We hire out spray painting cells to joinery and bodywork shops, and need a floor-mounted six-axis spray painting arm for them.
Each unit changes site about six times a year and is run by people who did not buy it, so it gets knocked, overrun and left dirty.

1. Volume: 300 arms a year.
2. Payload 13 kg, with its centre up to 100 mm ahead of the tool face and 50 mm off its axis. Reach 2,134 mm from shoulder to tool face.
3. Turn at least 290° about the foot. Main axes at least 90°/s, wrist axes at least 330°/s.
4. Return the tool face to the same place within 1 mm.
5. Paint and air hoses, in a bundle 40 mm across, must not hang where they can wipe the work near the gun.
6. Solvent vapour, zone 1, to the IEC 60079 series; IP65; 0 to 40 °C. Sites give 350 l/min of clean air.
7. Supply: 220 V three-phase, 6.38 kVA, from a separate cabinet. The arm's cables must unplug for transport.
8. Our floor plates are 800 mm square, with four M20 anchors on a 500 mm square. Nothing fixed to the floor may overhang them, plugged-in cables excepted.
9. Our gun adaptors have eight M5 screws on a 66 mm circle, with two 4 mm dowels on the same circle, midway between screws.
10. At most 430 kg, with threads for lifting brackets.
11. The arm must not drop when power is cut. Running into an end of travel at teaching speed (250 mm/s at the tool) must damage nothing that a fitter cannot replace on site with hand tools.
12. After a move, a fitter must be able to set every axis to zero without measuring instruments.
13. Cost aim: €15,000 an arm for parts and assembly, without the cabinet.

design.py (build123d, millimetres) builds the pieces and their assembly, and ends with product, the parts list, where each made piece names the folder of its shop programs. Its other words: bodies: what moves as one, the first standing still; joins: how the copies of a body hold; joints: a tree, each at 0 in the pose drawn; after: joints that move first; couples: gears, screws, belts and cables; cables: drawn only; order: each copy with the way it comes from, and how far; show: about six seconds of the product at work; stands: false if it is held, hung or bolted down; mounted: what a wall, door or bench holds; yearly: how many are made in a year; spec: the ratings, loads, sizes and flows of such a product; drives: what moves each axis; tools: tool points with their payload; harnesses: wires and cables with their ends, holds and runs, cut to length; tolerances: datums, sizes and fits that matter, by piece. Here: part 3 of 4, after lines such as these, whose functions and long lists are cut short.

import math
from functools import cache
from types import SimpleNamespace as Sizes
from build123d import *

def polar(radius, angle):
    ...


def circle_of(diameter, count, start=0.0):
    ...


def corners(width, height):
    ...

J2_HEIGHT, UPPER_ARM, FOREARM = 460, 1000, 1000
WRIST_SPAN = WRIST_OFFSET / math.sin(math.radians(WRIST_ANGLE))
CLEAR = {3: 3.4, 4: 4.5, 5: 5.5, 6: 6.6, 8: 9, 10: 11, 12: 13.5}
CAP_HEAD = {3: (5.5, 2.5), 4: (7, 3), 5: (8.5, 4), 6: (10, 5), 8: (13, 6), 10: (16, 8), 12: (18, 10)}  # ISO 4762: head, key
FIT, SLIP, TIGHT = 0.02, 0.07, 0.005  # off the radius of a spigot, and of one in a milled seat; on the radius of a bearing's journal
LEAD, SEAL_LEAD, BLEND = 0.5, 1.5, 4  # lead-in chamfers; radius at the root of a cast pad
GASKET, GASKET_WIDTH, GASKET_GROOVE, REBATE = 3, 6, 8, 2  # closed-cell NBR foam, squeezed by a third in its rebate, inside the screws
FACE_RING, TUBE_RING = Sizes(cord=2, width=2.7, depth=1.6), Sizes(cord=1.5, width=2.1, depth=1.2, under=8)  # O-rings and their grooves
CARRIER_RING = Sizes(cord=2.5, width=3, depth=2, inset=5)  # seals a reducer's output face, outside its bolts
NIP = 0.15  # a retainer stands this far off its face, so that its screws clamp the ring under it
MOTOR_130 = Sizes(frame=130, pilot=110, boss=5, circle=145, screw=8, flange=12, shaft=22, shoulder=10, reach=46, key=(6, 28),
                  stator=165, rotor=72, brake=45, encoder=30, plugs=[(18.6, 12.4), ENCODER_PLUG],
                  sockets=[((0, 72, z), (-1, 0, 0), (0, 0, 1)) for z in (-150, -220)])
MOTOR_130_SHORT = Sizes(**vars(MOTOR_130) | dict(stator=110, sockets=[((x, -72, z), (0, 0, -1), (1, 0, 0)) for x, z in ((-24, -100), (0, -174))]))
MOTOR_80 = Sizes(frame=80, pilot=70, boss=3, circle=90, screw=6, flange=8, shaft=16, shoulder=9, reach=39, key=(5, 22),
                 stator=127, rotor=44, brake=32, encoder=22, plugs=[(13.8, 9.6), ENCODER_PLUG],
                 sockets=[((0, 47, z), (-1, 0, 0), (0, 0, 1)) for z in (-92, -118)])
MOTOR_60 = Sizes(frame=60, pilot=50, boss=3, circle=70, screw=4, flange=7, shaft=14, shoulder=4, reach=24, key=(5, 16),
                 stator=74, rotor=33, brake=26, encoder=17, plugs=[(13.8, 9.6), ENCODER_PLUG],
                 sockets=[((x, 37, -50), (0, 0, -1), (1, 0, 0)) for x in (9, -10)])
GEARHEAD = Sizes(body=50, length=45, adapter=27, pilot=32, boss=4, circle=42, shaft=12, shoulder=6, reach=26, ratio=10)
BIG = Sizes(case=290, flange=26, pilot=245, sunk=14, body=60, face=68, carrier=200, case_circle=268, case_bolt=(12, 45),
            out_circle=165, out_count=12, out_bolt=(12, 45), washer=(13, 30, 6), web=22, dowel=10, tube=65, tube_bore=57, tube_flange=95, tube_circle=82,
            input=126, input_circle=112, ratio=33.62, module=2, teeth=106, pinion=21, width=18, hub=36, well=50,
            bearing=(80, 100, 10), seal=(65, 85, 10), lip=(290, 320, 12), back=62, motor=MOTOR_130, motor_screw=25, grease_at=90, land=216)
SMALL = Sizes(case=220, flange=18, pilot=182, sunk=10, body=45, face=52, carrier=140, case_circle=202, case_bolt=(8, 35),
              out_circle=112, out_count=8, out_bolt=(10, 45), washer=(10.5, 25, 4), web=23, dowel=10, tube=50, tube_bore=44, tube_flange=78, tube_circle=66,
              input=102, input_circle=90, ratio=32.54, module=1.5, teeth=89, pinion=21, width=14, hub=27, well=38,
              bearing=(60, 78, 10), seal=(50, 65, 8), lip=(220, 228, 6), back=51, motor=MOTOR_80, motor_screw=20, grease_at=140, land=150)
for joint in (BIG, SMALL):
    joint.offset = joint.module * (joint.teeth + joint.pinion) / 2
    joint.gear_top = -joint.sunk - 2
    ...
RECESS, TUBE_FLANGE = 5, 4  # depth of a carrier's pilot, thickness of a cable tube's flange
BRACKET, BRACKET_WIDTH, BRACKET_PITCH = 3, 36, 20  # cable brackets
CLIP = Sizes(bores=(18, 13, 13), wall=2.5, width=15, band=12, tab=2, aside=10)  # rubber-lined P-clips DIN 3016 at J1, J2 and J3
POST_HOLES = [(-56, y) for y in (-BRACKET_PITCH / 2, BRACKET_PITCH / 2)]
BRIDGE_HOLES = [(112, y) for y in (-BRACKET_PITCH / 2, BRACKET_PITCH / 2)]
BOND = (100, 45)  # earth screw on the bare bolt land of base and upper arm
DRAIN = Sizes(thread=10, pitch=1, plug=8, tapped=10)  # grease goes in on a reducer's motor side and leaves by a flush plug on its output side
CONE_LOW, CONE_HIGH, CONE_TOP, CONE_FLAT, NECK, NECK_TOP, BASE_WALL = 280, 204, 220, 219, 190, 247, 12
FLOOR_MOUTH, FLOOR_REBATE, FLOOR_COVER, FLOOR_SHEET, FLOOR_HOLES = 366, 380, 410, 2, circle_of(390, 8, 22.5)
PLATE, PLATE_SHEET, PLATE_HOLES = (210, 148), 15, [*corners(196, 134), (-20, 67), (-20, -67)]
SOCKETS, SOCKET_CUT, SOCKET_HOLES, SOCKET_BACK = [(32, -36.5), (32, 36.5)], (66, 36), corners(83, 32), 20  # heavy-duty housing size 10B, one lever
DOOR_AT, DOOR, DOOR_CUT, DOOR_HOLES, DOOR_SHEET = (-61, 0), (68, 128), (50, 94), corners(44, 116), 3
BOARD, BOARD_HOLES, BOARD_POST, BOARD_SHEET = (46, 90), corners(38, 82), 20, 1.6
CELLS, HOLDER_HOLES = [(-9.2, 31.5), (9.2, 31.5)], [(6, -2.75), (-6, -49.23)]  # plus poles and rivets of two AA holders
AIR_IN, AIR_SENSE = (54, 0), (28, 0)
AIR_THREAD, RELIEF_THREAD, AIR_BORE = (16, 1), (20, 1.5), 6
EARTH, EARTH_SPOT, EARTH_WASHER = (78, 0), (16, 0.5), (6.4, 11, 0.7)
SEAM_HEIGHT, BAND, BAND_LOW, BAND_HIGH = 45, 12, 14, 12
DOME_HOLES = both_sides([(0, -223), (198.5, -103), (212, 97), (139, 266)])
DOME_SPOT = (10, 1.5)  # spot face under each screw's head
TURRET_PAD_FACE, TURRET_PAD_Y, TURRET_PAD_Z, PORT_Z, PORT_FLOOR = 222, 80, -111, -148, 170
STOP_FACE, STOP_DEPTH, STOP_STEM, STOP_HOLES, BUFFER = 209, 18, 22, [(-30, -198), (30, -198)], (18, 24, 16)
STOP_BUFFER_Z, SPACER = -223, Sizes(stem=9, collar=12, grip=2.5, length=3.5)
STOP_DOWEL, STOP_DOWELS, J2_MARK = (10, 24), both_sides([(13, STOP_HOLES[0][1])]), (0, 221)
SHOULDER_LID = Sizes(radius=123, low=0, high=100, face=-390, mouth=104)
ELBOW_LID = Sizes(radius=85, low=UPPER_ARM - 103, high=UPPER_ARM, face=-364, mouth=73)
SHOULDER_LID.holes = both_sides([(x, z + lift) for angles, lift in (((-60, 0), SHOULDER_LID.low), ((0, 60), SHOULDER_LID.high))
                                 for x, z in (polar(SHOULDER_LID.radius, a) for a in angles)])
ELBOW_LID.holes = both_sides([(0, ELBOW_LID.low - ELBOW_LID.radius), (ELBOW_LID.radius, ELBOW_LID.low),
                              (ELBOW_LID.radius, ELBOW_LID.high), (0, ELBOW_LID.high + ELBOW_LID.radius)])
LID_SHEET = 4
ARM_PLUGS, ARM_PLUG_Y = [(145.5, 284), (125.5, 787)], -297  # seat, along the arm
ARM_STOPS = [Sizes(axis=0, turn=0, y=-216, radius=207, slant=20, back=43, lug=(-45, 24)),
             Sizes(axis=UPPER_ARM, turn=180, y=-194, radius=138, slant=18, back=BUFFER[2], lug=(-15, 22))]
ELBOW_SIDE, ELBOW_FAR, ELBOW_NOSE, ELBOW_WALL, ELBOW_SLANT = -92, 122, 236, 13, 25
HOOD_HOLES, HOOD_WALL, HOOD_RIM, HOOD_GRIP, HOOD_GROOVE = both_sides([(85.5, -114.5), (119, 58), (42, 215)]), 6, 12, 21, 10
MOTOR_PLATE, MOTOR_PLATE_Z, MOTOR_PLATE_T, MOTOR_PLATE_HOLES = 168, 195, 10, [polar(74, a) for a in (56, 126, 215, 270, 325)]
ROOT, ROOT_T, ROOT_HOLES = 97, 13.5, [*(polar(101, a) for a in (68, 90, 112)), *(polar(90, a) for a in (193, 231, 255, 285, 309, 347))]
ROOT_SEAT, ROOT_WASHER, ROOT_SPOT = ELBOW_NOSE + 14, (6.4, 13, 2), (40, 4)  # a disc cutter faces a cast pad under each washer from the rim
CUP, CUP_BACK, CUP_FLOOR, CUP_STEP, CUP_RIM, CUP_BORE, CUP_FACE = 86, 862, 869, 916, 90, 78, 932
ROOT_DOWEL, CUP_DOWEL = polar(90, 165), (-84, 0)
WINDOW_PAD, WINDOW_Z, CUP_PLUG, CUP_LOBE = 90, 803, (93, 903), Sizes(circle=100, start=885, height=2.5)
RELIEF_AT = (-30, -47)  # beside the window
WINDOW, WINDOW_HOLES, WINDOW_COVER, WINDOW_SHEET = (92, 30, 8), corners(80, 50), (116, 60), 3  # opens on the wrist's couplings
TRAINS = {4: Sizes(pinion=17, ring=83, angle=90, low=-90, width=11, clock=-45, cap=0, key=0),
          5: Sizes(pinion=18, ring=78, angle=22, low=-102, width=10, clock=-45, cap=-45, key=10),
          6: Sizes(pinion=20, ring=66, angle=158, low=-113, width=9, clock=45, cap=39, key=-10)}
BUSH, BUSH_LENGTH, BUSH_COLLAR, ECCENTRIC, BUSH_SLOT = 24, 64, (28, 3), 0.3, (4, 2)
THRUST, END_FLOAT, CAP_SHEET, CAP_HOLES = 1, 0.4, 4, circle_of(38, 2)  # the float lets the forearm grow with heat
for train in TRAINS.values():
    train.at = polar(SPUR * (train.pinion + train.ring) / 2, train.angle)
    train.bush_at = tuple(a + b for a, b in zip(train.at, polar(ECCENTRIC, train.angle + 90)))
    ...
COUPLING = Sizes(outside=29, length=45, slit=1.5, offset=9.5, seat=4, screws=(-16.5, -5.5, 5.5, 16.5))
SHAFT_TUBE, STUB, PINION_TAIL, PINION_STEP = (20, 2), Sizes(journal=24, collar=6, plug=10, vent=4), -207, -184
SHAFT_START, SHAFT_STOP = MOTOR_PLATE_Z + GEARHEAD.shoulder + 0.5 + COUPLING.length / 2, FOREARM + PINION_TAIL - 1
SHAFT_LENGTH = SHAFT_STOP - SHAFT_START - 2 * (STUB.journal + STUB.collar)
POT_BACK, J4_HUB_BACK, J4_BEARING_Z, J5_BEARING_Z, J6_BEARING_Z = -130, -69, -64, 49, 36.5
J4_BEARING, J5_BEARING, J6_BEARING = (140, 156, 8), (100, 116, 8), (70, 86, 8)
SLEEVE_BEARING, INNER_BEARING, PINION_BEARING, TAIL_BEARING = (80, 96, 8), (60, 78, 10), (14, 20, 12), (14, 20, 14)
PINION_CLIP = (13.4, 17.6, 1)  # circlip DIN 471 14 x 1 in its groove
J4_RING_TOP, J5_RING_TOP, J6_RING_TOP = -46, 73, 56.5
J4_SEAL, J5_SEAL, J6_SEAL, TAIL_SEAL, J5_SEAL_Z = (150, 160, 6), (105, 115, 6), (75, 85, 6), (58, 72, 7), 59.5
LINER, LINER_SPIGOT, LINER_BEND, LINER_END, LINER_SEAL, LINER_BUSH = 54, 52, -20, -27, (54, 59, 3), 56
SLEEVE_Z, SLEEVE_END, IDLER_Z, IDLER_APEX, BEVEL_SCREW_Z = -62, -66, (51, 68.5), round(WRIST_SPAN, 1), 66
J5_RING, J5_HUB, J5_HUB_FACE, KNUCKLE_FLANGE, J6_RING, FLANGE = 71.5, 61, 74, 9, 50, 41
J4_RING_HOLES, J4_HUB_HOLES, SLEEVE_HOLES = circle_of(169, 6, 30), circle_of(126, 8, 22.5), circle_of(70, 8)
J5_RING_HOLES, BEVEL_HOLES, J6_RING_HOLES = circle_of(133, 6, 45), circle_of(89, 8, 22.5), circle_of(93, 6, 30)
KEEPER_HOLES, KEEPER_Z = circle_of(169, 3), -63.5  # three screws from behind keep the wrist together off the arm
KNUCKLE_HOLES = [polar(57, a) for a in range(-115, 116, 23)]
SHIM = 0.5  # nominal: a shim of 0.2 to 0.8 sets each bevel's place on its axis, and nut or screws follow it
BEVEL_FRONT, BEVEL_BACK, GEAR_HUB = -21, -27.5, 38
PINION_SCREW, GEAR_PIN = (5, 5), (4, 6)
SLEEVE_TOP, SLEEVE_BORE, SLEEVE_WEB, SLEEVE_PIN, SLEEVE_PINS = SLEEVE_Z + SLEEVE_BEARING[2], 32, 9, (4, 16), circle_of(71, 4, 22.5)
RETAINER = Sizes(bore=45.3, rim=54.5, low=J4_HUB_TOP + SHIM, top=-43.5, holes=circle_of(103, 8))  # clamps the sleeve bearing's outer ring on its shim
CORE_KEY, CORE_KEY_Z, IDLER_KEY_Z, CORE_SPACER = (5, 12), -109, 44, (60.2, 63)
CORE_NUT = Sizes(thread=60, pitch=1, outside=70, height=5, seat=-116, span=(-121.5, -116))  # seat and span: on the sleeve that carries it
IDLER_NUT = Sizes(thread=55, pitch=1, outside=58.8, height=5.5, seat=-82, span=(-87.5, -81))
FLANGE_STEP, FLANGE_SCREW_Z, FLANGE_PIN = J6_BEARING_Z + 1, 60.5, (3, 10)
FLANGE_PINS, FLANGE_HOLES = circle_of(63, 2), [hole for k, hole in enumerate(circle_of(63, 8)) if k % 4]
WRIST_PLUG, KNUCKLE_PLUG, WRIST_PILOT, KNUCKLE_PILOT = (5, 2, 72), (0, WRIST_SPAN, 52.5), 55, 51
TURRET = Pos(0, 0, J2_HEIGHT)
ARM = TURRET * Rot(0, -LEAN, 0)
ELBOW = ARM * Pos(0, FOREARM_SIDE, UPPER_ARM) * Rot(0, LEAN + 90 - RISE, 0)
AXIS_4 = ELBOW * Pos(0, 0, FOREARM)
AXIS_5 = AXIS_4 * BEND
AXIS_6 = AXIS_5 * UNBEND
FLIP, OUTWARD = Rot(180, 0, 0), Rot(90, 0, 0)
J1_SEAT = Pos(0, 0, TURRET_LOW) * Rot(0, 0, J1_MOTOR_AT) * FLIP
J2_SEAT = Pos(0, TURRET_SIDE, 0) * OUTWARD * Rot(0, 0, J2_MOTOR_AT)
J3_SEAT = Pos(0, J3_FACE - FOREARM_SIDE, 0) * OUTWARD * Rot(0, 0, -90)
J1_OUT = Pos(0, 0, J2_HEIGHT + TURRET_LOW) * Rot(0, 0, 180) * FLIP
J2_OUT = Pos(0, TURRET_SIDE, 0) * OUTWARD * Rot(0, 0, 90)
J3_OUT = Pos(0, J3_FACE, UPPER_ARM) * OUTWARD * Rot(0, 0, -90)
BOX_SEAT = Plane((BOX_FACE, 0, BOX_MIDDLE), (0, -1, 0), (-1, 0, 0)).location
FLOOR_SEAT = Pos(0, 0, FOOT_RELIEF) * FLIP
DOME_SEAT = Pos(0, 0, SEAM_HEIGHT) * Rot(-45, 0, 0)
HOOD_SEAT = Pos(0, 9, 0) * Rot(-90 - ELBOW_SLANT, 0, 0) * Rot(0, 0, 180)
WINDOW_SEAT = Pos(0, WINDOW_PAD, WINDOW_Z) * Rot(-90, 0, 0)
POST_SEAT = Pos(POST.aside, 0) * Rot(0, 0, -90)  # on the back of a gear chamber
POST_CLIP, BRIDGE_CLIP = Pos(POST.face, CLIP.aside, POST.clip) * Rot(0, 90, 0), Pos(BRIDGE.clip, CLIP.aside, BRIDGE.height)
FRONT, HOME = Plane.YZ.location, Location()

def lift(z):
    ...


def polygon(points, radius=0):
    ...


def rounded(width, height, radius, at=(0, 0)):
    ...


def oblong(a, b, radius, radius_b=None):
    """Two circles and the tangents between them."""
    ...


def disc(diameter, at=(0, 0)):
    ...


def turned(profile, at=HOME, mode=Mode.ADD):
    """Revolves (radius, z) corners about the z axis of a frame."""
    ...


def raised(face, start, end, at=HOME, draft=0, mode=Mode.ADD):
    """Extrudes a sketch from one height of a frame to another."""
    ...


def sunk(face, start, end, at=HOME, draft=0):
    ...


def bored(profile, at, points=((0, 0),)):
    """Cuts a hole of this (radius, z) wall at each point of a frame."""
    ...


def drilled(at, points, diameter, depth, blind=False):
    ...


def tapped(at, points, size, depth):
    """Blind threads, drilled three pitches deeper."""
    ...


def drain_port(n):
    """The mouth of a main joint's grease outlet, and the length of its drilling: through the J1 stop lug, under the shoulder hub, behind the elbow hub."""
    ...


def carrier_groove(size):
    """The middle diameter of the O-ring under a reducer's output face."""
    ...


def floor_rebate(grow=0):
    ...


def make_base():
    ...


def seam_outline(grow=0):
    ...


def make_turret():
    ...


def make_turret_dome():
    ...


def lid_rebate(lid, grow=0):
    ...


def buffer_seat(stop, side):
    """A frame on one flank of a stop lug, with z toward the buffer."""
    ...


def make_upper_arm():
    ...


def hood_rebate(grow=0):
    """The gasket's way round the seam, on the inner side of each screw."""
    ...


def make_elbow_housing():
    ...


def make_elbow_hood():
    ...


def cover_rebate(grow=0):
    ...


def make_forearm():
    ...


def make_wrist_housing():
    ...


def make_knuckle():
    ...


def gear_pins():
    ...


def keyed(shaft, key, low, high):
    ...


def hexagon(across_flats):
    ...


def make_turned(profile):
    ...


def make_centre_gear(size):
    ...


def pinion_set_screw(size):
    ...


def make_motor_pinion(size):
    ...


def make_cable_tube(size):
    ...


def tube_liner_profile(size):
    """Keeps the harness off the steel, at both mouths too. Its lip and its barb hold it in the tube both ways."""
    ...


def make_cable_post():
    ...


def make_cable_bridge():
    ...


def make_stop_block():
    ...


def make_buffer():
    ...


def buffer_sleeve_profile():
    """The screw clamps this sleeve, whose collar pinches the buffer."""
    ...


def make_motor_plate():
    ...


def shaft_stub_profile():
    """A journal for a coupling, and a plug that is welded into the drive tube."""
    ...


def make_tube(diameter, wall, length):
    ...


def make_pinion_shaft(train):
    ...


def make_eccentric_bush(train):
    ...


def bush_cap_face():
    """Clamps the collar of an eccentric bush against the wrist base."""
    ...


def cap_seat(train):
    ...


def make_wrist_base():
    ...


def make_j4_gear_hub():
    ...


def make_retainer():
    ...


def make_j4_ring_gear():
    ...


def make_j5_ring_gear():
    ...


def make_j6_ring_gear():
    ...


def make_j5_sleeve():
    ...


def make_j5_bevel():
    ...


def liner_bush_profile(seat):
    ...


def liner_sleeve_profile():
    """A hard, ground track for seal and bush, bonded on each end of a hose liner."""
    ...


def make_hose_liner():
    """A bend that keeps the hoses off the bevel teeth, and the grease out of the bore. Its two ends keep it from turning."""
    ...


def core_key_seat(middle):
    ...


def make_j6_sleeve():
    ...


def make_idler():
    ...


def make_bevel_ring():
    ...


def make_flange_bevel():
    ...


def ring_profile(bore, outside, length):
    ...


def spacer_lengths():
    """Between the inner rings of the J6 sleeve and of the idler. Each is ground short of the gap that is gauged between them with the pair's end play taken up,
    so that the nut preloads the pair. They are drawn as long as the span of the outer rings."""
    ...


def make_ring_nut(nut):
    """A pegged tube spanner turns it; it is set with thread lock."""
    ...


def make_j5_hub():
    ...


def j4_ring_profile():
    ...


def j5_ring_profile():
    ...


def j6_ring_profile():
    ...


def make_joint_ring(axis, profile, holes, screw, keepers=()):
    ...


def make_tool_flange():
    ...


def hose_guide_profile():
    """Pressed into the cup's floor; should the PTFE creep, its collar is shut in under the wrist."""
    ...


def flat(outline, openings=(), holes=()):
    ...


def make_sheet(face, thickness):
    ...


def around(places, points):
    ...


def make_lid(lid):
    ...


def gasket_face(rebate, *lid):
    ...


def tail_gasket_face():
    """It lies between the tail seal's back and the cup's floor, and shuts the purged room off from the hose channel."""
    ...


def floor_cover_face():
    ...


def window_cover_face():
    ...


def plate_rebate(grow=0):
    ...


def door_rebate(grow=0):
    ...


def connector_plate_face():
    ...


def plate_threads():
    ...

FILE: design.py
def make_connector_plate():
    front = lift(PLATE_SHEET)
    with BuildPart() as part:
        raised(connector_plate_face(), 0, PLATE_SHEET)
        sunk(flat(plate_rebate(), [plate_rebate(-GASKET_GROOVE)]), 0, REBATE)
        sunk(door_rebate(), 0, -REBATE, front * Pos(*DOOR_AT))
        for diameter, points in ((CLEAR[5], PLATE_HOLES), (AIR_THREAD[0], [AIR_IN, AIR_SENSE]), (6, [EARTH])):
            drilled(front, points, diameter, PLATE_SHEET)
        sunk(disc(EARTH_SPOT[0], EARTH), 0, EARTH_SPOT[1])  # left bare for the earth lug
        tapped(front, plate_threads(), 4, 8.2)
    return part.part


def door_face():
    return flat(rounded(*DOOR, 8), holes=[(CLEAR[4], DOOR_HOLES), (4.2, BOARD_HOLES)])


def thrust_washer_face():
    return flat(disc(BUSH - 1), [disc(PINION_BEARING[0] + 0.3)])


def shim_face(bore):
    return flat(disc(bore + 6), [disc(bore + 0.4)])


def sleeve_shim_face():
    return flat(disc(SLEEVE_BEARING[1] - 0.4), [disc(2 * RETAINER.bore)])


def board_face():
    return flat(rounded(*BOARD, 2), holes=[(3.2, BOARD_HOLES), (2.64, around(CELLS, HOLDER_HOLES))])


# ---- Bought units
def main_bearings(size, radius):
    """The two rows of balls on which a reducer's carrier runs in its case."""
    return [(r, start + z) for start in (-size.sunk, size.body - 20) for r, z in raceway(radius, 20)]


def make_reducer_case(size):
    bore, pilot = size.carrier / 2 + 0.1, size.pilot / 2 - FIT
    with BuildPart() as part:
        turned([(bore, -size.sunk), (pilot, -size.sunk, 1), (pilot, 0), (size.case / 2, 0), (size.case / 2, size.flange, 1.5), (pilot, size.flange),
                (pilot, size.body, 1), (bore, size.body), *main_bearings(size, bore)[::-1]])
        drilled(lift(size.flange), size.case_holes, CLEAR[size.case_bolt[0]], size.flange)
    return part.part


def carrier_threads(size):
    return [(size.out_bolt[0], size.out_holes, size.face, size.web - size.out_bolt[1] - 3), (4, size.tube_holes, size.face, -10)]


def input_threads(size):
    return [(5, size.gear_holes, size.gear_top - 2, 12)]


def gearhead_threads():
    return [(4, circle_of(GEARHEAD.circle, 4), 0, -8), (4, circle_of(MOTOR_60.circle, 4, 45), -GEARHEAD.length - GEARHEAD.adapter, 11)]


def threaded(threads):
    for size, points, z, depth in threads:
        bored([(size / 2, z), (size / 2, z + depth)], HOME, points)


def make_reducer_carrier(size):
    bore, pocket, skin = size.tube / 2 + FIT, size.input / 2 + 0.1, size.carrier / 2 - FIT
    with BuildPart() as part:
        turned([(pocket, -size.sunk), (skin, -size.sunk), *main_bearings(size, skin), (skin, size.face, 1), (bore, size.face, LEAD), (bore, 8.1), (pocket, 8.1)])
        threaded(carrier_threads(size))
        drilled(lift(size.face), size.dowel_hole, size.dowel, 12)
    return part.part


def make_reducer_input(size):
    with BuildPart() as part:
        turned([(size.tube / 2 + 1.5, size.gear_top - 2), (size.input / 2 - FIT, size.gear_top - 2, LEAD), (size.input / 2 - FIT, 8), (size.tube / 2 + 1.5, 8)])
        threaded(input_threads(size))
    return part.part


def motor_section(motor):
    """A square frame, notched over the flange's screws."""
    with BuildSketch() as sketch:
        add(flange_section(motor))
        with Locations(*circle_of(motor.circle + 0.3 * motor.frame, 4, 45)):
            RectangleRounded(0.35 * motor.frame, 0.35 * motor.frame, 0.06 * motor.frame, mode=Mode.SUBTRACT)
    return sketch.face()


def flange_section(motor):
    with BuildSketch() as sketch:
        Rectangle(motor.frame, motor.frame)
        Circle(motor.circle / 2 + 1.2 * motor.screw, mode=Mode.INTERSECT)
    return sketch.face()


def motor_sockets(motor, low, high):
    for (mouth, out, row), (width, height) in zip(motor.sockets, motor.plugs):
        if low < mouth[2] <= high:
            frame = Plane(mouth, row, out).location
            raised(rounded(width + 3, 16, 1.5), -16, 0, frame)
            sunk(rounded(width + 0.4, height + 0.4, 0.5), -9, 0, frame)


def make_stator(motor):
    with BuildPart() as part:
        raised(flange_section(motor), -motor.flange, 0)
        raised(motor_section(motor), -motor.stator, -motor.flange)
        turned([(0, 0), (motor.pilot / 2 - FIT, 0), (motor.pilot / 2 - FIT, motor.boss, LEAD), (0, motor.boss)])
        neck, gap = motor.shaft / 2 + 2.1, motor.rotor / 2 + 0.5
        bored([(neck, motor.boss), (neck, -motor.flange), (gap, -motor.flange), (gap, 8 - motor.stator), (neck, 8 - motor.stator), (neck, -motor.stator)], HOME)
        drilled(HOME, circle_of(motor.circle, 4, 45), CLEAR[motor.screw], motor.flange)
        motor_sockets(motor, -motor.stator, 0)
    return part.part


def key_seat(shaft, key, end):
    """Where a parallel key lies in a shaft that ends at this height."""
    return FRONT * Pos(0, end - 3 - key[1] / 2, shaft / 2 - key[0] / 2 - 0.5)


def key_outline(key):
    return oblong((0, (key[0] - key[1]) / 2), (0, (key[1] - key[0]) / 2), key[0] / 2)


def make_rotor(motor):
    shaft, neck, drum, tail = motor.shaft / 2 - 0.01, motor.shaft / 2 + 2, motor.rotor / 2, -motor.stator - motor.brake
    with BuildPart() as part:
        turned([(0, tail - 8), (4, tail - 8), (4, tail + 1), (neck, tail + 1), (neck, 8.5 - motor.stator), (drum, 8.5 - motor.stator), (drum, -motor.flange - 0.5),
                (neck, -motor.flange - 0.5), (neck, motor.shoulder), (shaft, motor.shoulder), (shaft, motor.reach, LEAD), (0, motor.reach)])
        sunk(key_outline(motor.key), 0, motor.key[0], key_seat(motor.shaft, motor.key, motor.reach))
    return part.part


def make_brake(motor):
    with BuildPart() as part:
        raised(motor_section(motor), -motor.stator - motor.brake, -motor.stator)
        drilled(lift(-motor.stator), [(0, 0)], motor.shaft + 4.2, motor.brake)
        motor_sockets(motor, -motor.stator - motor.brake, -motor.stator)
    return part.part


def make_encoder(motor):
    start = -motor.stator - motor.brake
    with BuildPart() as part:
        turned([(0, start - motor.encoder), (motor.frame / 2 - 0.5, start - motor.encoder, motor.frame / 16), (motor.frame / 2 - 0.5, start), (4.1, start), (4.1, start - 9), (0, start - 9)])
        motor_sockets(motor, start - motor.encoder, start)
    return part.part


def make_gearhead_case():
    back = -GEARHEAD.length - GEARHEAD.adapter
    with BuildPart() as part:
        turned([(0, -GEARHEAD.length), (GEARHEAD.body / 2, -GEARHEAD.length), (GEARHEAD.body / 2, 0), (GEARHEAD.pilot / 2 - FIT, 0),
                (GEARHEAD.pilot / 2 - FIT, GEARHEAD.boss, LEAD), (0, GEARHEAD.boss)])
        raised(flange_section(MOTOR_60), back, -GEARHEAD.length)
        bored([(7.6, GEARHEAD.boss), (7.6, -12), (17.1, -12), (17.1, back + 3.5), (MOTOR_60.pilot / 2, back + 3.5), (MOTOR_60.pilot / 2, back)], HOME)
        threaded(gearhead_threads())
    return part.part


def make_gearhead_output():
    shaft = GEARHEAD.shaft / 2 - TIGHT
    with BuildPart() as part:
        turned([(0, -40), (17, -40), (17, -12.1), (7.5, -12.1), (7.5, GEARHEAD.shoulder), (shaft, GEARHEAD.shoulder), (shaft, GEARHEAD.reach, LEAD), (0, GEARHEAD.reach)])
    return part.part


def make_gearhead_input():
    back, bore = MOTOR_60.shoulder - GEARHEAD.length - GEARHEAD.adapter, MOTOR_60.shaft / 2
    with BuildPart() as part:
        turned([(bore, back, LEAD), (17, back), (17, -40.1), (0, -40.1), (0, back + 22), (bore, back + 22)])
        keyed(MOTOR_60.shaft, MOTOR_60.key[0], back, back + 22)
    return part.part


def clamp_screws():
    return [Pos(-COUPLING.offset, COUPLING.seat, z) * Rot(-90, 0, 0) for z in COUPLING.screws]


def make_coupling():
    """A slit sleeve that two screws draw shut on each shaft."""
    bore, skin, end = GEARHEAD.shaft / 2, COUPLING.outside / 2, COUPLING.length / 2
    with BuildPart() as part:
        turned([(bore, -end, LEAD), (skin, -end, LEAD), (skin, end, LEAD), (bore, end, LEAD)])
        sunk(Pos(-skin, 0) * polygon(corners(COUPLING.outside, COUPLING.slit)), -end, end)
        sunk(Pos(-skin, 0) * polygon(corners(COUPLING.outside, COUPLING.outside + 1)), -COUPLING.slit / 2, COUPLING.slit / 2)
        for screw in clamp_screws():
            bored([(3.75, skin), (3.75, 0), (CLEAR[4] / 2, 0), (CLEAR[4] / 2, -COUPLING.seat), (2, -COUPLING.seat), (2, -COUPLING.seat - skin)], screw)
    return part.part


def bearing_split(size):
    """Radii at which the inner ring ends and the outer ring's face begins."""
    bore, outside, width = size
    return [bore / 2 + (outside - bore) / 2 * part for part in ((0.45, 0.65) if width == 8 else (0.32, 0.68))]


def raceway(radius, width):
    """The row of balls or rollers, drawn with the outer ring, and the inner ring's groove for it."""
    return [(radius, 0.3 * width), (radius - 0.14 * width, 0.5 * width), (radius, 0.7 * width)]


def make_inner_ring(size):
    middle, width = bearing_split(size)[0], size[2]
    return make_turned([(size[0] / 2, 0, 0.3), (middle, 0), *raceway(middle, width), (middle, width), (size[0] / 2, width, 0.3)])


def make_outer_ring(size):
    (middle, face), width = bearing_split(size), size[2]
    return make_turned([(middle + 0.05, 0.3), (face, 0.3), (face, 0), (size[1] / 2, 0, 0.3), (size[1] / 2, width, 0.3), (face, width),
                        (face, width - 0.3), (middle + 0.05, width - 0.3), *raceway(middle + 0.05, width)[::-1]])


def make_needle_bearing(size):
    bore, skin, width = size[0] / 2 + FIT, size[1] / 2, size[2]
    return make_turned([(bore, 0), (skin, 0, LEAD), (skin, width, LEAD), (bore, width)])


def make_lip_seal(size):
    lip, skin, width = size[0] / 2, size[1] / 2 + 2 * FIT, size[2]
    deep = skin - lip
    return make_turned([(lip + 0.4, 0), (lip + 0.35 * deep, 0), (lip + 0.35 * deep, 0.6 * width), (skin - 0.3 * deep, 0.6 * width), (skin - 0.3 * deep, 0), (skin, 0, 0.3),
                        (skin, width, 0.3), (lip + 0.4, width), (lip, 0.35 * width), (lip, 0.2 * width)])


def make_o_ring(bore, cord):
    with BuildPart() as part:
        Torus((bore + cord) / 2, cord / 2)
    return part.part


def make_circlip(inside, outside, thickness):
    return make_sheet(flat(disc(outside), [disc(inside), polygon([(0, 0), polar(outside, -12), polar(outside, 12)])]), thickness)


def make_dowel(diameter, length):
    return make_turned([(0, 0), (diameter / 2, 0, 0.4), (diameter / 2, length, 0.4), (0, length)])


def make_washer(bore, outside, thickness):
    return make_sheet(flat(disc(outside), [disc(bore)]), thickness)


def make_standoff():
    return make_turned([(0, 0), (2.1, 0), (2.1, BOARD_POST), (1.5, BOARD_POST), (1.5, BOARD_POST - 9.5), (0, BOARD_POST - 9.5)])


def make_headed(size, length, head, key):
    """A screw with this head profile and a hexagon socket; its origin is under the head."""
    top = head[-1][1]
    with BuildPart() as part:
        turned([(0, -length), (size / 2, -length, min(0.12 * size, 0.6)), (size / 2, 0), *head, (0, top)])
        sunk(hexagon(key), top - min(0.55 * size, 0.6 * (top + length)), top)
    return part.part


@cache
def make_cap_screw(size, length):
    head, key = CAP_HEAD[size]
    return make_headed(size, length, [(head / 2, 0), (head / 2, size, size / 12)], key)


def make_button_screw(size, length):
    return make_headed(size, length, [(0.95 * size, 0), (0.95 * size, 0.08 * size), (0.75 * size, 0.36 * size), (0.4 * size, 0.55 * size)], 0.6 * size)


def make_set_screw(size, length):
    with BuildPart() as part:
        turned([(0, -length), (size / 2, -length, 0.12 * size), (size / 2, 0), (0, 0)])
        sunk(hexagon(size / 2), -0.4 * length, 0)
    return part.part


def make_plug(size):
    return make_headed(size, 8, [(size / 2 + 3.5, 0), (size / 2 + 3.5, 3, 0.6)], size / 2)


def make_nut(size, across_flats, height):
    return make_sheet(flat(hexagon(across_flats), [disc(size)]), height)


def make_base_socket():
    with BuildPart() as part:
        raised(rounded(93, 43, 4), 0, 4)
        raised(rounded(73, 41, 5), 4, 28)
        sunk(rounded(65, 34, 3), 12, 28)
        raised(rounded(SOCKET_CUT[0] - 2, SOCKET_CUT[1] - 2, 3), -SOCKET_BACK, 0)
        drilled(lift(4), SOCKET_HOLES, CLEAR[4], 4)
        for side in (1, -1):  # the locking lever, shut
            raised(oblong((0, 15), (32, 34), 6, 4), side * 36, side * 37.5, FRONT)
        raised(disc(10, (32, 34)), -37.5, 37.5, FRONT)
    return part.part


def clip_eye(bore):
    """Where a P-clip holds its bundle, from its screw."""
    return (0, -bore / 2 - CLIP.wall - 5, bore / 2 + CLIP.wall)


def make_cable_clip(bore):
    x, y, z = clip_eye(bore)
    with BuildPart() as part:
        raised(disc(bore + 2 * CLIP.wall - 0.1, (y, z)), -CLIP.width / 2, CLIP.width / 2, FRONT)
        raised(oblong((0, y + CLIP.band / 2), (0, 0), CLIP.band / 2), 0, CLIP.tab)
        sunk(disc(bore, (y, z)), -CLIP.width, CLIP.width, FRONT)
        drilled(lift(CLIP.tab), [(0, 0)], CLEAR[5], CLIP.tab)
    return part.part


def make_air_fitting():
    thread = AIR_THREAD[0] / 2
    with BuildPart() as part:
        turned([(0, -8), (thread, -8, LEAD), (thread, 13, 1), (0, 13)])
        raised(hexagon(19), 0, 6)
        drilled(lift(13), [(0, 0)], AIR_BORE, 21)
    return part.part


def make_relief_valve():
    """Its poppet and spark barrier are not drawn."""
    thread = RELIEF_THREAD[0] / 2
    with BuildPart() as part:
        turned([(0, -12), (thread, -12, 1), (thread, 0), (11, 0), (11, 30, 1), (0, 30)])
        raised(hexagon(24), 0, 8)
        drilled(lift(30), [(0, 0)], 15, 42)
    return part.part


# ---- Places
def pattern(frames, points=((0, 0),), z=0, turn=HOME):
    return [frame * Pos(*point, z) * turn for frame in frames for point in points]


def copies(piece, places):
    return [place * piece for place in places]


def motor_places(size, seats):
    return pattern(seats, [(size.offset, 0)], -size.back)


def key_places(size, seats):
    return [place * key_seat(size.motor.shaft, size.motor.key, size.motor.reach) for place in motor_places(size, seats)]


def set_screw_places(size, seats):
    return pattern(seats, [(size.offset, 0)], 0, pinion_set_screw(size) * lift((size.motor.shaft - size.hub) / 2 + PINION_SCREW[1] - 0.01))


MAIN, MAIN_OUT = [TURRET * J1_SEAT, TURRET * J2_SEAT], [J1_OUT, ARM * J2_OUT]
THIRD, THIRD_OUT = [ELBOW * J3_SEAT], [ARM * J3_OUT]
BACKS = pattern(MAIN, z=-BIG.back, turn=FLIP) + pattern(THIRD, z=-SMALL.back, turn=FLIP)
FLOORS = pattern(MAIN_OUT, z=BIG.floor) + pattern(THIRD_OUT, z=SMALL.floor)
POSTS = pattern(BACKS, turn=POST_SEAT)
CLIPS = [clip for post, floor in zip(POSTS, FLOORS) for clip in (post * POST_CLIP, floor * BRIDGE_CLIP)]
BONDS = pattern(FLOORS[:2], [BOND])
DRAINS = [link * drain_port(n)[0] * lift(-0.3) for n, link in enumerate((HOME, ARM, ARM), 1)]
SQUEEZED = lift(-(GASKET + REBATE) / 2)  # gaskets and O-rings are drawn free
SHOULDER_LID_SEAT, ELBOW_LID_SEAT = (ARM * OUTWARD * lift(-lid.face) for lid in (SHOULDER_LID, ELBOW_LID))
PLATE_FACE = BOX_SEAT * lift(PLATE_SHEET)
SOCKET_SEATS = [PLATE_FACE * Pos(*place) * Rot(0, 0, turn) for place, turn in zip(SOCKETS, (180, 0))]  # both levers swing outward
EARTH_SEAT = BOX_SEAT * Pos(*EARTH, EARTH_SPOT[1]) * FLIP
DOOR_SEAT = PLATE_FACE * Pos(*DOOR_AT)
BEHIND_DOOR = DOOR_SEAT * lift(DOOR_SHEET) * FLIP
RELIEF_SEAT = ELBOW * WINDOW_SEAT * Pos(*RELIEF_AT)
STOP = TURRET * FRONT * lift(STOP_FACE)
BUFFERS = [*(STOP * Pos(side * STOP_STEM, STOP_BUFFER_Z, STOP_DEPTH / 2) * Rot(0, side * 90, 0) for side in (1, -1)),
           *(ARM * buffer_seat(stop, side) for stop in ARM_STOPS for side in (1, -1))]
LINES = [ELBOW * Pos(*train.at) * Rot(0, 0, train.phase) for train in TRAINS.values()]  # the three wrist shafts
STUBS = [line * end for line in LINES for end in (lift(SHAFT_START), lift(SHAFT_STOP) * FLIP)]
COUPLINGS = [ELBOW * Pos(*train.at, z) * Rot(0, 0, train.key) * Rot(0, 180 * (train.key < 0), 0)  # turned so that their screws face the window
             for train in TRAINS.values() for z in (SHAFT_START, SHAFT_STOP + 0.5)]
GEARHEADS = [ELBOW * Pos(*train.at, MOTOR_PLATE_Z) * Rot(0, 0, train.clock) for train in TRAINS.values()]
WRIST_MOTORS = pattern(GEARHEADS, z=-GEARHEAD.length - GEARHEAD.adapter)
BUSHES = [AXIS_4 * Pos(*train.bush_at, train.bush_low) * Rot(0, 0, train.angle) for train in TRAINS.values()]
BUSH_BORES = pattern(BUSHES, [(0, -ECCENTRIC)])
CAPS = [AXIS_4 * cap_seat(train) * lift(NIP) for train in TRAINS.values()]
IDLER = AXIS_5 * lift(IDLER_APEX)
GEAR_PINS = [AXIS_4 * pin for pin in gear_pins()]
CORE_KEYS = [AXIS_4 * core_key_seat(CORE_KEY_Z), AXIS_5 * core_key_seat(IDLER_KEY_Z)]
CORE_SHIMS = [AXIS_4 * lift(BEVEL_BACK - SHIM), AXIS_5 * lift(IDLER_Z[1] + INNER_BEARING[2]), AXIS_5 * lift(IDLER_Z[0] - SHIM)]
LINER_SEATS = [AXIS_4, AXIS_5 * FLIP, IDLER, AXIS_6 * FLIP]
GREASE_PLUGS = [*pattern(BACKS[:2], BIG.grease_holes), *pattern(BACKS[2:], SMALL.grease_holes), TURRET * FRONT * Pos(0, PORT_Z, PORT_FLOOR),
                ELBOW * FRONT * Pos(0, CUP_PLUG[1], CUP_PLUG[0]), AXIS_4 * OUTWARD * Pos(*WRIST_PLUG), AXIS_5 * OUTWARD * Pos(*KNUCKLE_PLUG)]

SCREWS = {  # ISO 4762: thread, length, places
    "Main case bolt": (*BIG.case_bolt, pattern(MAIN, BIG.case_holes, BIG.flange)),
    "Main output bolt": (*BIG.out_bolt, pattern(FLOORS[:2], BIG.out_holes, BIG.washer[2])),
    "Main motor screw": (BIG.motor.screw, BIG.motor_screw, pattern(BACKS[:2], BIG.motor_holes, BIG.motor.flange)),
    "Elbow case bolt": (*SMALL.case_bolt, pattern(THIRD, SMALL.case_holes, SMALL.flange)),
    "Elbow output bolt": (*SMALL.out_bolt, pattern(FLOORS[2:], SMALL.out_holes, SMALL.washer[2])),
    "Elbow motor screw": (SMALL.motor.screw, SMALL.motor_screw, pattern(BACKS[2:], SMALL.motor_holes, SMALL.motor.flange)),
    "Centre gear screw": (5, 16, pattern(MAIN, BIG.gear_holes, BIG.gear_top - 8, FLIP) + pattern(THIRD, SMALL.gear_holes, SMALL.gear_top - 8, FLIP)),
    "Cable tube screw": (4, 12, pattern(MAIN_OUT, BIG.tube_holes, BIG.face + TUBE_FLANGE) + pattern(THIRD_OUT, SMALL.tube_holes, SMALL.face + TUBE_FLANGE)),
    "Post screw": (5, 12, pattern(POSTS, POST_HOLES, BRACKET)),
    "Bridge screw": (5, 12, pattern(FLOORS, BRIDGE_HOLES, BRACKET)),
    "Clip screw": (5, 8, pattern(CLIPS, z=CLIP.tab)),
    "Stop block screw": (8, 25, pattern([STOP], STOP_HOLES, STOP_DEPTH - 7)),
    "Dome screw": (5, 18, pattern([TURRET * DOME_SEAT], DOME_HOLES, BAND_HIGH - DOME_SPOT[1])),
    "Hood screw": (5, 30, pattern([ELBOW * HOOD_SEAT], HOOD_HOLES, HOOD_GRIP)),
    "Shoulder lid screw": (6, 16, pattern([SHOULDER_LID_SEAT], SHOULDER_LID.holes, LID_SHEET)),
    "Elbow lid screw": (6, 16, pattern([ELBOW_LID_SEAT], ELBOW_LID.holes, LID_SHEET)),
    "Connector plate screw": (5, 25, pattern([PLATE_FACE], PLATE_HOLES)),
    "Socket screw": (4, 10, pattern([PLATE_FACE], around(SOCKETS, SOCKET_HOLES), 4)),
    "Door screw": (4, 10, pattern([DOOR_SEAT], DOOR_HOLES, DOOR_SHEET)),
    "Board screw": (3, 6, pattern([BEHIND_DOOR], BOARD_HOLES, BOARD_POST + BOARD_SHEET)),
    "Earth stud": (6, 30, pattern([EARTH_SEAT], z=EARTH_WASHER[2])),
    "Earth screw": (6, 10, pattern(BONDS, z=EARTH_WASHER[2])),
    "Motor plate screw": (5, 20, pattern([ELBOW], MOTOR_PLATE_HOLES, MOTOR_PLATE_Z + MOTOR_PLATE_T)),
    "Gearhead screw": (4, 16, pattern(GEARHEADS, circle_of(GEARHEAD.circle, 4), MOTOR_PLATE_T)),
    "Wrist motor screw": (MOTOR_60.screw, 16, pattern(WRIST_MOTORS, circle_of(MOTOR_60.circle, 4, 45), -MOTOR_60.flange, FLIP)),
    "Coupling screw": (4, 12, [coupling * screw for coupling in COUPLINGS for screw in sorted(clamp_screws(), key=lambda screw: (coupling * screw).position.Z)]),
    "Bush cap screw": (4, 12, pattern(CAPS, CAP_HOLES, CAP_SHEET)),
    "Keeper screw": (4, 12, pattern([AXIS_4], KEEPER_HOLES, KEEPER_Z, FLIP)),
    "Forearm screw": (6, 30, pattern([ELBOW], ROOT_HOLES, ROOT_SEAT + ROOT_WASHER[2])),
    "J4 ring screw": (5, 30, pattern([AXIS_4], J4_RING_HOLES, J4_RING_TOP)),
    "J4 hub screw": (5, 20, pattern([AXIS_4], J4_HUB_HOLES, J4_HUB_BACK, FLIP)),
    "Retainer screw": (3, 10, pattern([AXIS_4], RETAINER.holes, RETAINER.top)),
    "J5 gear screw": (3, 16, pattern([AXIS_4], SLEEVE_HOLES, SLEEVE_END - SLEEVE_WEB, FLIP)),

    "J5 ring screw": (4, 25, pattern([AXIS_5], J5_RING_HOLES, J5_RING_TOP)),
    "J5 bevel screw": (4, 25, pattern([AXIS_5], BEVEL_HOLES, BEVEL_SCREW_Z)),
    "Knuckle screw": (4, 16, pattern([AXIS_5], KNUCKLE_HOLES, J5_HUB_FACE + KNUCKLE_FLANGE)),
    "J6 ring screw": (3, 20, pattern([AXIS_6], J6_RING_HOLES, J6_RING_TOP)),
    "Flange screw": (3, 30, pattern([AXIS_6], FLANGE_HOLES, FLANGE_SCREW_Z)),
}
BEARINGS = {  # designation, size, grams, places
    "Main gear bearing": ("ball bearing 61816", BIG.bearing, 150, pattern(MAIN, z=BIG.gear_low - 12)),
    "Elbow gear bearing": ("ball bearing 61812", SMALL.bearing, 110, pattern(THIRD, z=SMALL.gear_low - 12)),
    "Sleeve bearing": ("crossed roller bearing RA8008 CC0, preloaded", SLEEVE_BEARING, 110, [AXIS_4 * lift(SLEEVE_Z)]),
    "Core bearing": ("ball bearing 61812-2RS", INNER_BEARING, 110, [AXIS_4 * lift(BEVEL_BACK - SHIM - INNER_BEARING[2]), AXIS_4 * lift(TRAINS[5].low),
                                                                    *(AXIS_5 * lift(z) for z in IDLER_Z)]),
    "J4 bearing": ("crossed roller bearing RA14008", J4_BEARING, 220, [AXIS_4 * lift(J4_BEARING_Z)]),
    "J5 bearing": ("crossed roller bearing RA10008", J5_BEARING, 160, [AXIS_5 * lift(J5_BEARING_Z)]),
    "J6 bearing": ("crossed roller bearing RA7008", J6_BEARING, 100, [AXIS_6 * lift(J6_BEARING_Z)]),
}
SEALS = {  # size, places; the closed back of each faces away from the grease
    "Main joint seal": (BIG.lip, [out * lift(mouth + BIG.lip[2]) * FLIP for out, mouth in zip(MAIN_OUT, (J1_OUT.position.Z - NECK_TOP, 2))]),
    "Elbow joint seal": (SMALL.lip, pattern(THIRD_OUT, z=2 + SMALL.lip[2], turn=FLIP)),
    "Main tube seal": (BIG.seal, pattern(BACKS[:2], z=-2 - BIG.seal[2])),
    "Elbow tube seal": (SMALL.seal, pattern(BACKS[2:], z=-2 - SMALL.seal[2])),
    "Tail seal": (TAIL_SEAL, [AXIS_4 * lift(POT_BACK + 1 + TAIL_SEAL[2]) * FLIP]),
    "J4 seal": (J4_SEAL, [AXIS_4 * lift(J4_RING_TOP - J4_SEAL[2])]),
    "J5 seal": (J5_SEAL, [AXIS_5 * lift(J5_SEAL_Z)]),
    "J6 seal": (J6_SEAL, [AXIS_6 * lift(J6_RING_TOP - J6_SEAL[2])]),
    "Liner seal": (LINER_SEAL, pattern(LINER_SEATS, z=BEVEL_FRONT, turn=FLIP)),
}
O_RINGS = {}  # bore and cord, places
for kind, size, seats in (("Main", BIG, MAIN), ("Elbow", SMALL, THIRD)):
    O_RINGS |= {f"{kind} case O-ring": ((size.pilot, FACE_RING.cord), pattern(seats, z=-FACE_RING.depth / 2)),
                f"{kind} carrier O-ring": ((carrier_groove(size) - CARRIER_RING.cord, CARRIER_RING.cord), pattern(seats, z=size.face + CARRIER_RING.depth / 2)),
                f"{kind} motor O-ring": ((size.motor.pilot, FACE_RING.cord), pattern(motor_places(size, seats), z=FACE_RING.depth / 2)),
                f"{kind} tube O-ring": ((size.tube - 2 * TUBE_RING.cord, TUBE_RING.cord), pattern(seats, z=size.face - TUBE_RING.under))}


def screws(name):
    return copies(make_cap_screw(*SCREWS[name][:2]), SCREWS[name][2])


def rings(name, make_ring):
    return copies(make_ring(BEARINGS[name][1]), BEARINGS[name][3])


def o_rings(name):
    return copies(make_o_ring(*O_RINGS[name][0]), O_RINGS[name][1])


def seals(name):
    return copies(make_lip_seal(SEALS[name][0]), SEALS[name][1])


if __name__ == "__main__":
    assembly = Compound(children=[
        HOME * make_base(),  # Base-1
        TURRET * make_turret(),  # Turret-1
        TURRET * DOME_SEAT * make_turret_dome(),  # Turret dome-1
        ARM * make_upper_arm(),  # Upper arm-1
        ELBOW * make_elbow_housing(),  # Elbow housing-1
        ELBOW * HOOD_SEAT * make_elbow_hood(),  # Elbow hood-1
        ELBOW * make_forearm(),  # Forearm-1
        AXIS_4 * make_wrist_housing(),  # Wrist housing-1
        AXIS_5 * make_knuckle(),  # Knuckle-1
        SHOULDER_LID_SEAT * make_lid(SHOULDER_LID),  # Shoulder lid-1
        ELBOW_LID_SEAT * make_lid(ELBOW_LID),  # Elbow lid-1
        FLOOR_SEAT * make_sheet(floor_cover_face(), FLOOR_SHEET),  # Floor cover-1
        BOX_SEAT * make_connector_plate(),  # Connector plate-1
        DOOR_SEAT * make_sheet(door_face(), DOOR_SHEET),  # Battery door-1
        ELBOW * WINDOW_SEAT * make_sheet(window_cover_face(), WINDOW_SHEET),  # Window cover-1
        SHOULDER_LID_SEAT * SQUEEZED * make_sheet(gasket_face(lid_rebate, SHOULDER_LID), GASKET),  # Shoulder lid gasket-1
        ELBOW_LID_SEAT * SQUEEZED * make_sheet(gasket_face(lid_rebate, ELBOW_LID), GASKET),  # Elbow lid gasket-1
        FLOOR_SEAT * SQUEEZED * make_sheet(gasket_face(floor_rebate), GASKET),  # Floor gasket-1
        BOX_SEAT * FLIP * SQUEEZED * make_sheet(gasket_face(plate_rebate), GASKET),  # Plate gasket-1
        DOOR_SEAT * SQUEEZED * make_sheet(gasket_face(door_rebate), GASKET),  # Door gasket-1
        TURRET * DOME_SEAT * SQUEEZED * make_sheet(gasket_face(seam_outline), GASKET),  # Dome gasket-1
        ELBOW * HOOD_SEAT * SQUEEZED * make_sheet(gasket_face(hood_rebate), GASKET),  # Hood gasket-1
        ELBOW * WINDOW_SEAT * SQUEEZED * make_sheet(gasket_face(cover_rebate), GASKET),  # Window gasket-1
        ELBOW * lift(CUP_FLOOR + REBATE) * SQUEEZED * make_sheet(tail_gasket_face(), GASKET),  # Tail gasket-1
        BEHIND_DOOR * lift(BOARD_POST) * make_sheet(board_face(), BOARD_SHEET),  # Battery board-1
        STOP * make_stop_block(),  # Stop block-1
        *copies(make_buffer(), BUFFERS),  # Buffer
        *copies(make_turned(buffer_sleeve_profile()), BUFFERS),  # Buffer sleeve
        *copies(make_cable_post(), POSTS),  # Cable post
        *copies(make_cable_bridge(), FLOORS),  # Cable bridge
        *copies(make_centre_gear(BIG), MAIN),  # Main centre gear
        *copies(make_motor_pinion(BIG), pattern(MAIN, [(BIG.offset, 0)])),  # Main pinion
        *copies(make_cable_tube(BIG), MAIN_OUT),  # Main cable tube
        *copies(make_turned(tube_liner_profile(BIG)), MAIN_OUT),  # Main tube liner
        *copies(make_centre_gear(SMALL), THIRD),  # Elbow centre gear
        *copies(make_motor_pinion(SMALL), pattern(THIRD, [(SMALL.offset, 0)])),  # Elbow pinion
        *copies(make_cable_tube(SMALL), THIRD_OUT),  # Elbow cable tube
        *copies(make_turned(tube_liner_profile(SMALL)), THIRD_OUT),  # Elbow tube liner
        ELBOW * lift(MOTOR_PLATE_Z) * make_motor_plate(),  # Motor plate-1
        *copies(make_turned(shaft_stub_profile()), STUBS),  # Shaft stub
        *copies(make_tube(*SHAFT_TUBE, SHAFT_LENGTH), pattern(LINES, z=SHAFT_START + STUB.journal + STUB.collar)),  # Drive tube
        LINES[0] * lift(FOREARM) * make_pinion_shaft(TRAINS[4]),  # J4 pinion shaft-1
        LINES[1] * lift(FOREARM) * make_pinion_shaft(TRAINS[5]),  # J5 pinion shaft-1
        LINES[2] * lift(FOREARM) * make_pinion_shaft(TRAINS[6]),  # J6 pinion shaft-1
        BUSHES[0] * make_eccentric_bush(TRAINS[4]),  # J4 eccentric bush-1
        BUSHES[1] * make_eccentric_bush(TRAINS[5]),  # J5 eccentric bush-1
        BUSHES[2] * make_eccentric_bush(TRAINS[6]),  # J6 eccentric bush-1
        *copies(make_sheet(bush_cap_face(), CAP_SHEET), CAPS),  # Bush cap
        *copies(make_sheet(thrust_washer_face(), THRUST), [bore * lift(z) for bore in BUSH_BORES for z in (BUSH_LENGTH + END_FLOAT, -THRUST - END_FLOAT)]),  # Thrust washer
        ELBOW * lift(CUP_FLOOR) * make_turned(hose_guide_profile()),  # Hose guide-1
        *copies(make_hose_liner(), [AXIS_4, AXIS_5 * lift(WRIST_SPAN) * Rot(0, 0, 180)]),  # Hose liner
        *copies(make_turned(liner_sleeve_profile()), LINER_SEATS),  # Liner sleeve
        *copies(make_turned(liner_bush_profile(LINER_BUSH)), [AXIS_4, *LINER_SEATS[2:]]),  # Liner bush
        AXIS_5 * FLIP * make_turned(liner_bush_profile(LINER_SEAL[1])),  # Ring bush-1
        AXIS_4 * make_wrist_base(),  # Wrist base-1
        AXIS_4 * make_j4_gear_hub(),  # J4 gear hub-1
        AXIS_4 * make_retainer(),  # Bearing retainer-1
        AXIS_4 * make_j4_ring_gear(),  # J4 ring gear-1
        AXIS_4 * make_j5_ring_gear(),  # J5 ring gear-1
        AXIS_4 * make_j6_ring_gear(),  # J6 ring gear-1
        AXIS_4 * make_j5_sleeve(),  # J5 bevel sleeve-1
        AXIS_4 * make_j6_sleeve(),  # J6 bevel sleeve-1
        AXIS_5 * make_j5_hub(),  # J5 hub-1
        AXIS_5 * FLIP * make_j5_bevel(),  # J5 bevel gear-1
        IDLER * make_idler(),  # Bevel idler-1
        AXIS_5 * FLIP * make_bevel_ring(),  # Bevel ring-1
        AXIS_6 * FLIP * make_flange_bevel(),  # Flange bevel-1
        AXIS_4 * lift(TRAINS[5].low + INNER_BEARING[2]) * make_turned(ring_profile(*CORE_SPACER, spacer_lengths()[0])),  # Core spacer-1
        AXIS_5 * lift(IDLER_Z[0] + INNER_BEARING[2]) * make_turned(ring_profile(*CORE_SPACER, spacer_lengths()[1])),  # Idler spacer-1
        AXIS_4 * lift(CORE_NUT.seat) * FLIP * make_ring_nut(CORE_NUT),  # Core nut-1
        IDLER * lift(IDLER_NUT.seat) * FLIP * make_ring_nut(IDLER_NUT),  # Idler nut-1
        AXIS_4 * make_joint_ring(4, j4_ring_profile(), J4_RING_HOLES, 5, KEEPER_HOLES),  # J4 ring-1
        AXIS_5 * make_joint_ring(5, j5_ring_profile(), J5_RING_HOLES, 4),  # J5 ring-1
        AXIS_6 * make_joint_ring(6, j6_ring_profile(), J6_RING_HOLES, 3),  # J6 ring-1
        AXIS_6 * make_tool_flange(),  # Tool flange-1
        AXIS_4 * lift(SLEEVE_Z - SHIM) * make_sheet(sleeve_shim_face(), SHIM),  # Sleeve shim-1
        *copies(make_sheet(shim_face(INNER_BEARING[0]), SHIM), CORE_SHIMS),  # Core shim
        AXIS_6 * lift(J6_BEARING_Z - SHIM) * make_sheet(shim_face(J6_BEARING[0]), SHIM),  # Flange shim-1
        *copies(make_reducer_case(BIG), MAIN),  # Main reducer case
        *copies(make_reducer_carrier(BIG), MAIN_OUT),  # Main reducer carrier
        *copies(make_reducer_input(BIG), MAIN),  # Main reducer input
        *copies(make_reducer_case(SMALL), THIRD),  # Elbow reducer case
        *copies(make_reducer_carrier(SMALL), THIRD_OUT),  # Elbow reducer carrier
        *copies(make_reducer_input(SMALL), THIRD),  # Elbow reducer input
        *copies(make_stator(MOTOR_130_SHORT), motor_places(BIG, MAIN[:1])),  # J1 stator
        *copies(make_rotor(MOTOR_130_SHORT), motor_places(BIG, MAIN[:1])),  # J1 rotor
        *copies(make_brake(MOTOR_130_SHORT), motor_places(BIG, MAIN[:1])),  # J1 brake
        *copies(make_encoder(MOTOR_130_SHORT), motor_places(BIG, MAIN[:1])),  # J1 encoder
        *copies(make_stator(MOTOR_130), motor_places(BIG, MAIN[1:])),  # J2 stator
        *copies(make_rotor(MOTOR_130), motor_places(BIG, MAIN[1:])),  # J2 rotor
        *copies(make_brake(MOTOR_130), motor_places(BIG, MAIN[1:])),  # J2 brake
        *copies(make_encoder(MOTOR_130), motor_places(BIG, MAIN[1:])),  # J2 encoder
        *copies(make_stator(MOTOR_80), motor_places(SMALL, THIRD)),  # J3 stator
        *copies(make_rotor(MOTOR_80), motor_places(SMALL, THIRD)),  # J3 rotor
        *copies(make_brake(MOTOR_80), motor_places(SMALL, THIRD)),  # J3 brake
        *copies(make_encoder(MOTOR_80), motor_places(SMALL, THIRD)),  # J3 encoder
        *copies(make_stator(MOTOR_60), WRIST_MOTORS),  # Wrist stator
        *copies(make_rotor(MOTOR_60), WRIST_MOTORS),  # Wrist rotor
        *copies(make_brake(MOTOR_60), WRIST_MOTORS),  # Wrist brake
        *copies(make_encoder(MOTOR_60), WRIST_MOTORS),  # Wrist encoder
        *copies(make_gearhead_case(), GEARHEADS),  # Gearhead case
        *copies(make_gearhead_input(), GEARHEADS),  # Gearhead input
        *copies(make_gearhead_output(), pattern(LINES, z=MOTOR_PLATE_Z)),  # Gearhead output
        *copies(make_sheet(key_outline(BIG.motor.key), BIG.motor.key[0]), key_places(BIG, MAIN)),  # Main key
        *copies(make_sheet(key_outline(SMALL.motor.key), SMALL.motor.key[0]), key_places(SMALL, THIRD)),  # Elbow key
        *copies(make_sheet(key_outline(MOTOR_60.key), MOTOR_60.key[0]), pattern(WRIST_MOTORS, turn=key_seat(MOTOR_60.shaft, MOTOR_60.key, MOTOR_60.reach))),  # Wrist key
        *copies(make_sheet(key_outline(CORE_KEY), CORE_KEY[0]), CORE_KEYS),  # Core key
        *copies(make_coupling(), COUPLINGS),  # Coupling
        *copies(make_set_screw(*PINION_SCREW), set_screw_places(BIG, MAIN) + set_screw_places(SMALL, THIRD)),  # Pinion set screw
        *copies(make_dowel(BIG.dowel, 30), pattern(MAIN_OUT, BIG.dowel_hole, BIG.face - 11) + pattern(THIRD_OUT, SMALL.dowel_hole, SMALL.face - 11)),  # Carrier dowel
        ELBOW * Pos(*ROOT_DOWEL, ELBOW_NOSE - 9) * make_dowel(6, 16),  # Forearm dowel-1
        ELBOW * Pos(*CUP_DOWEL, CUP_FACE - 8) * make_dowel(4, 16),  # Wrist dowel-1
        *copies(make_dowel(SLEEVE_PIN[0] + 2 * FIT, SLEEVE_PIN[1]), pattern([AXIS_4], SLEEVE_PINS, SLEEVE_END - SLEEVE_WEB)),  # Sleeve pin
        *copies(make_dowel(FLANGE_PIN[0] + 2 * FIT, FLANGE_PIN[1]), pattern([AXIS_6], FLANGE_PINS, FLANGE_STEP - FLANGE_PIN[1] / 2)),  # Flange pin
        *copies(make_dowel(GEAR_PIN[0] + 2 * FIT, GEAR_PIN[1]), pattern(GEAR_PINS, z=-GEAR_PIN[1] - 0.1)),  # Gear pin
        *copies(make_dowel(STOP_DOWEL[0] + 1.5 * FIT, STOP_DOWEL[1]), pattern([STOP], STOP_DOWELS, -13)),  # Stop dowel
        *copies(make_circlip(*PINION_CLIP), pattern(BUSH_BORES, z=-THRUST - END_FLOAT - PINION_CLIP[2])),  # Pinion circlip
        *copies(make_washer(*BIG.washer), pattern(FLOORS[:2], BIG.out_holes)),  # Main output washer
        *copies(make_washer(*SMALL.washer), pattern(FLOORS[2:], SMALL.out_holes)),  # Elbow output washer
        *copies(make_washer(*ROOT_WASHER), pattern([ELBOW], ROOT_HOLES, ROOT_SEAT)),  # Forearm washer
        *copies(make_cable_clip(CLIP.bores[0]), CLIPS[:2]),  # Large cable clip
        *copies(make_cable_clip(CLIP.bores[1]), CLIPS[2:]),  # Cable clip
        *copies(make_set_screw(DRAIN.thread, DRAIN.plug), DRAINS),  # Drain plug
        *copies(make_plug(8), GREASE_PLUGS),  # Grease plug
        *copies(make_plug(12), [ARM * FRONT * Pos(ARM_PLUG_Y, z, x) for x, z in ARM_PLUGS]),  # Test plug
        SOCKET_SEATS[0] * make_base_socket(),  # Power socket-1
        SOCKET_SEATS[1] * make_base_socket(),  # Encoder socket-1
        *copies(make_air_fitting(), pattern([PLATE_FACE], [AIR_IN, AIR_SENSE])),  # Air fitting
        RELIEF_SEAT * make_relief_valve(),  # Relief valve-1
        *copies(make_washer(*EARTH_WASHER), [PLATE_FACE * Pos(*EARTH), EARTH_SEAT, *BONDS]),  # Earth lock washer
        PLATE_FACE * Pos(*EARTH, EARTH_WASHER[2]) * make_nut(6, 10, 5.2),  # Earth nut-1
        *copies(make_standoff(), pattern([BEHIND_DOOR], BOARD_HOLES)),  # Standoff
        *copies(make_button_screw(5, 10), pattern([FLOOR_SEAT], FLOOR_HOLES, FLOOR_SHEET)),  # Floor screw
        *copies(make_button_screw(5, 12), pattern(BUFFERS, z=SPACER.length)),  # Buffer screw
        *copies(make_button_screw(4, 12), pattern([ELBOW * WINDOW_SEAT], WINDOW_HOLES, WINDOW_SHEET)),  # Window screw
        *rings("Main gear bearing", make_inner_ring),  # Main gear bearing inner
        *rings("Main gear bearing", make_outer_ring),  # Main gear bearing outer
        *rings("Elbow gear bearing", make_inner_ring),  # Elbow gear bearing inner
        *rings("Elbow gear bearing", make_outer_ring),  # Elbow gear bearing outer
        *rings("Sleeve bearing", make_inner_ring),  # Sleeve bearing inner
        *rings("Sleeve bearing", make_outer_ring),  # Sleeve bearing outer
        *rings("Core bearing", make_inner_ring),  # Core bearing inner
        *rings("Core bearing", make_outer_ring),  # Core bearing outer
        *copies(make_needle_bearing(PINION_BEARING), pattern(BUSH_BORES, z=BUSH_LENGTH - 0.3 - PINION_BEARING[2])),  # Pinion bearing
        *copies(make_needle_bearing(TAIL_BEARING), pattern(BUSH_BORES, z=0.3)),  # Tail bearing
        *rings("J4 bearing", make_inner_ring),  # J4 bearing inner
        *rings("J4 bearing", make_outer_ring),  # J4 bearing outer
        *rings("J5 bearing", make_inner_ring),  # J5 bearing inner
        *rings("J5 bearing", make_outer_ring),  # J5 bearing outer
        *rings("J6 bearing", make_inner_ring),  # J6 bearing inner
        *rings("J6 bearing", make_outer_ring),  # J6 bearing outer
        *seals("Main joint seal"),  # Main joint seal
        *seals("Elbow joint seal"),  # Elbow joint seal
        *seals("Main tube seal"),  # Main tube seal
        *seals("Elbow tube seal"),  # Elbow tube seal
        *seals("Tail seal"),  # Tail seal
        *seals("J4 seal"),  # J4 seal
        *seals("J5 seal"),  # J5 seal
        *seals("J6 seal"),  # J6 seal
        *seals("Liner seal"),  # Liner seal
        *o_rings("Main case O-ring"),  # Main case O-ring
        *o_rings("Main motor O-ring"),  # Main motor O-ring
        *o_rings("Main tube O-ring"),  # Main tube O-ring
        *o_rings("Elbow case O-ring"),  # Elbow case O-ring
        *o_rings("Elbow motor O-ring"),  # Elbow motor O-ring
        *o_rings("Elbow tube O-ring"),  # Elbow tube O-ring
        *o_rings("Main carrier O-ring"),  # Main carrier O-ring
        *o_rings("Elbow carrier O-ring"),  # Elbow carrier O-ring
        *screws("Main case bolt"),  # Main case bolt
        *screws("Main output bolt"),  # Main output bolt
        *screws("Main motor screw"),  # Main motor screw
        *screws("Elbow case bolt"),  # Elbow case bolt
        *screws("Elbow output bolt"),  # Elbow output bolt
        *screws("Elbow motor screw"),  # Elbow motor screw
        *screws("Centre gear screw"),  # Centre gear screw
        *screws("Cable tube screw"),  # Cable tube screw
        *screws("Post screw"),  # Post screw
        *screws("Bridge screw"),  # Bridge screw
        *screws("Clip screw"),  # Clip screw
        *screws("Stop block screw"),  # Stop block screw
        *screws("Dome screw"),  # Dome screw
        *screws("Hood screw"),  # Hood screw
        *screws("Shoulder lid screw"),  # Shoulder lid screw
        *screws("Elbow lid screw"),  # Elbow lid screw
        *screws("Connector plate screw"),  # Connector plate screw
        *screws("Socket screw"),  # Socket screw
        *screws("Door screw"),  # Door screw
        *screws("Board screw"),  # Board screw
        *screws("Earth stud"),  # Earth stud
        *screws("Earth screw"),  # Earth screw
        *screws("Motor plate screw"),  # Motor plate screw
        *screws("Gearhead screw"),  # Gearhead screw
        *screws("Wrist motor screw"),  # Wrist motor screw
        *screws("Coupling screw"),  # Coupling screw
        *screws("Bush cap screw"),  # Bush cap screw
        *screws("Keeper screw"),  # Keeper screw
        *screws("Forearm screw"),  # Forearm screw
        *screws("J4 ring screw"),  # J4 ring screw
        *screws("J4 hub screw"),  # J4 hub screw
        *screws("Retainer screw"),  # Retainer screw
        *screws("J5 gear screw"),  # J5 gear screw
        *screws("J5 ring screw"),  # J5 ring screw
        *screws("J5 bevel screw"),  # J5 bevel screw
        *screws("Knuckle screw"),  # Knuckle screw
        *screws("J6 ring screw"),  # J6 ring screw
        *screws("Flange screw"),  # Flange screw
    ])


# ---- Names of copies
def share(k, of, *names):
    """The k-th of equal batches of each piece's copies."""
    sizes = [len(SCREWS[screw][2]) // of if screw in SCREWS else 1 for screw in (name.replace("washer", "bolt") for name in names)]
    return [f"{name}-{(k - 1) * size + i + 1}" for name, size in zip(names, sizes) for i in range(size)]


def every(*names):
    return share(1, 1, *names)


def numbered(name, *numbers):
    return [f"{name}-{number}" for number in numbers]


def bearing(name, k=1):
    return [f"{name} inner-{k}", f"{name} outer-{k}"]


def buffers(*numbers):
    return [f"Buffer{part}-{number}" for number in numbers for part in ("", " sleeve", " screw")]
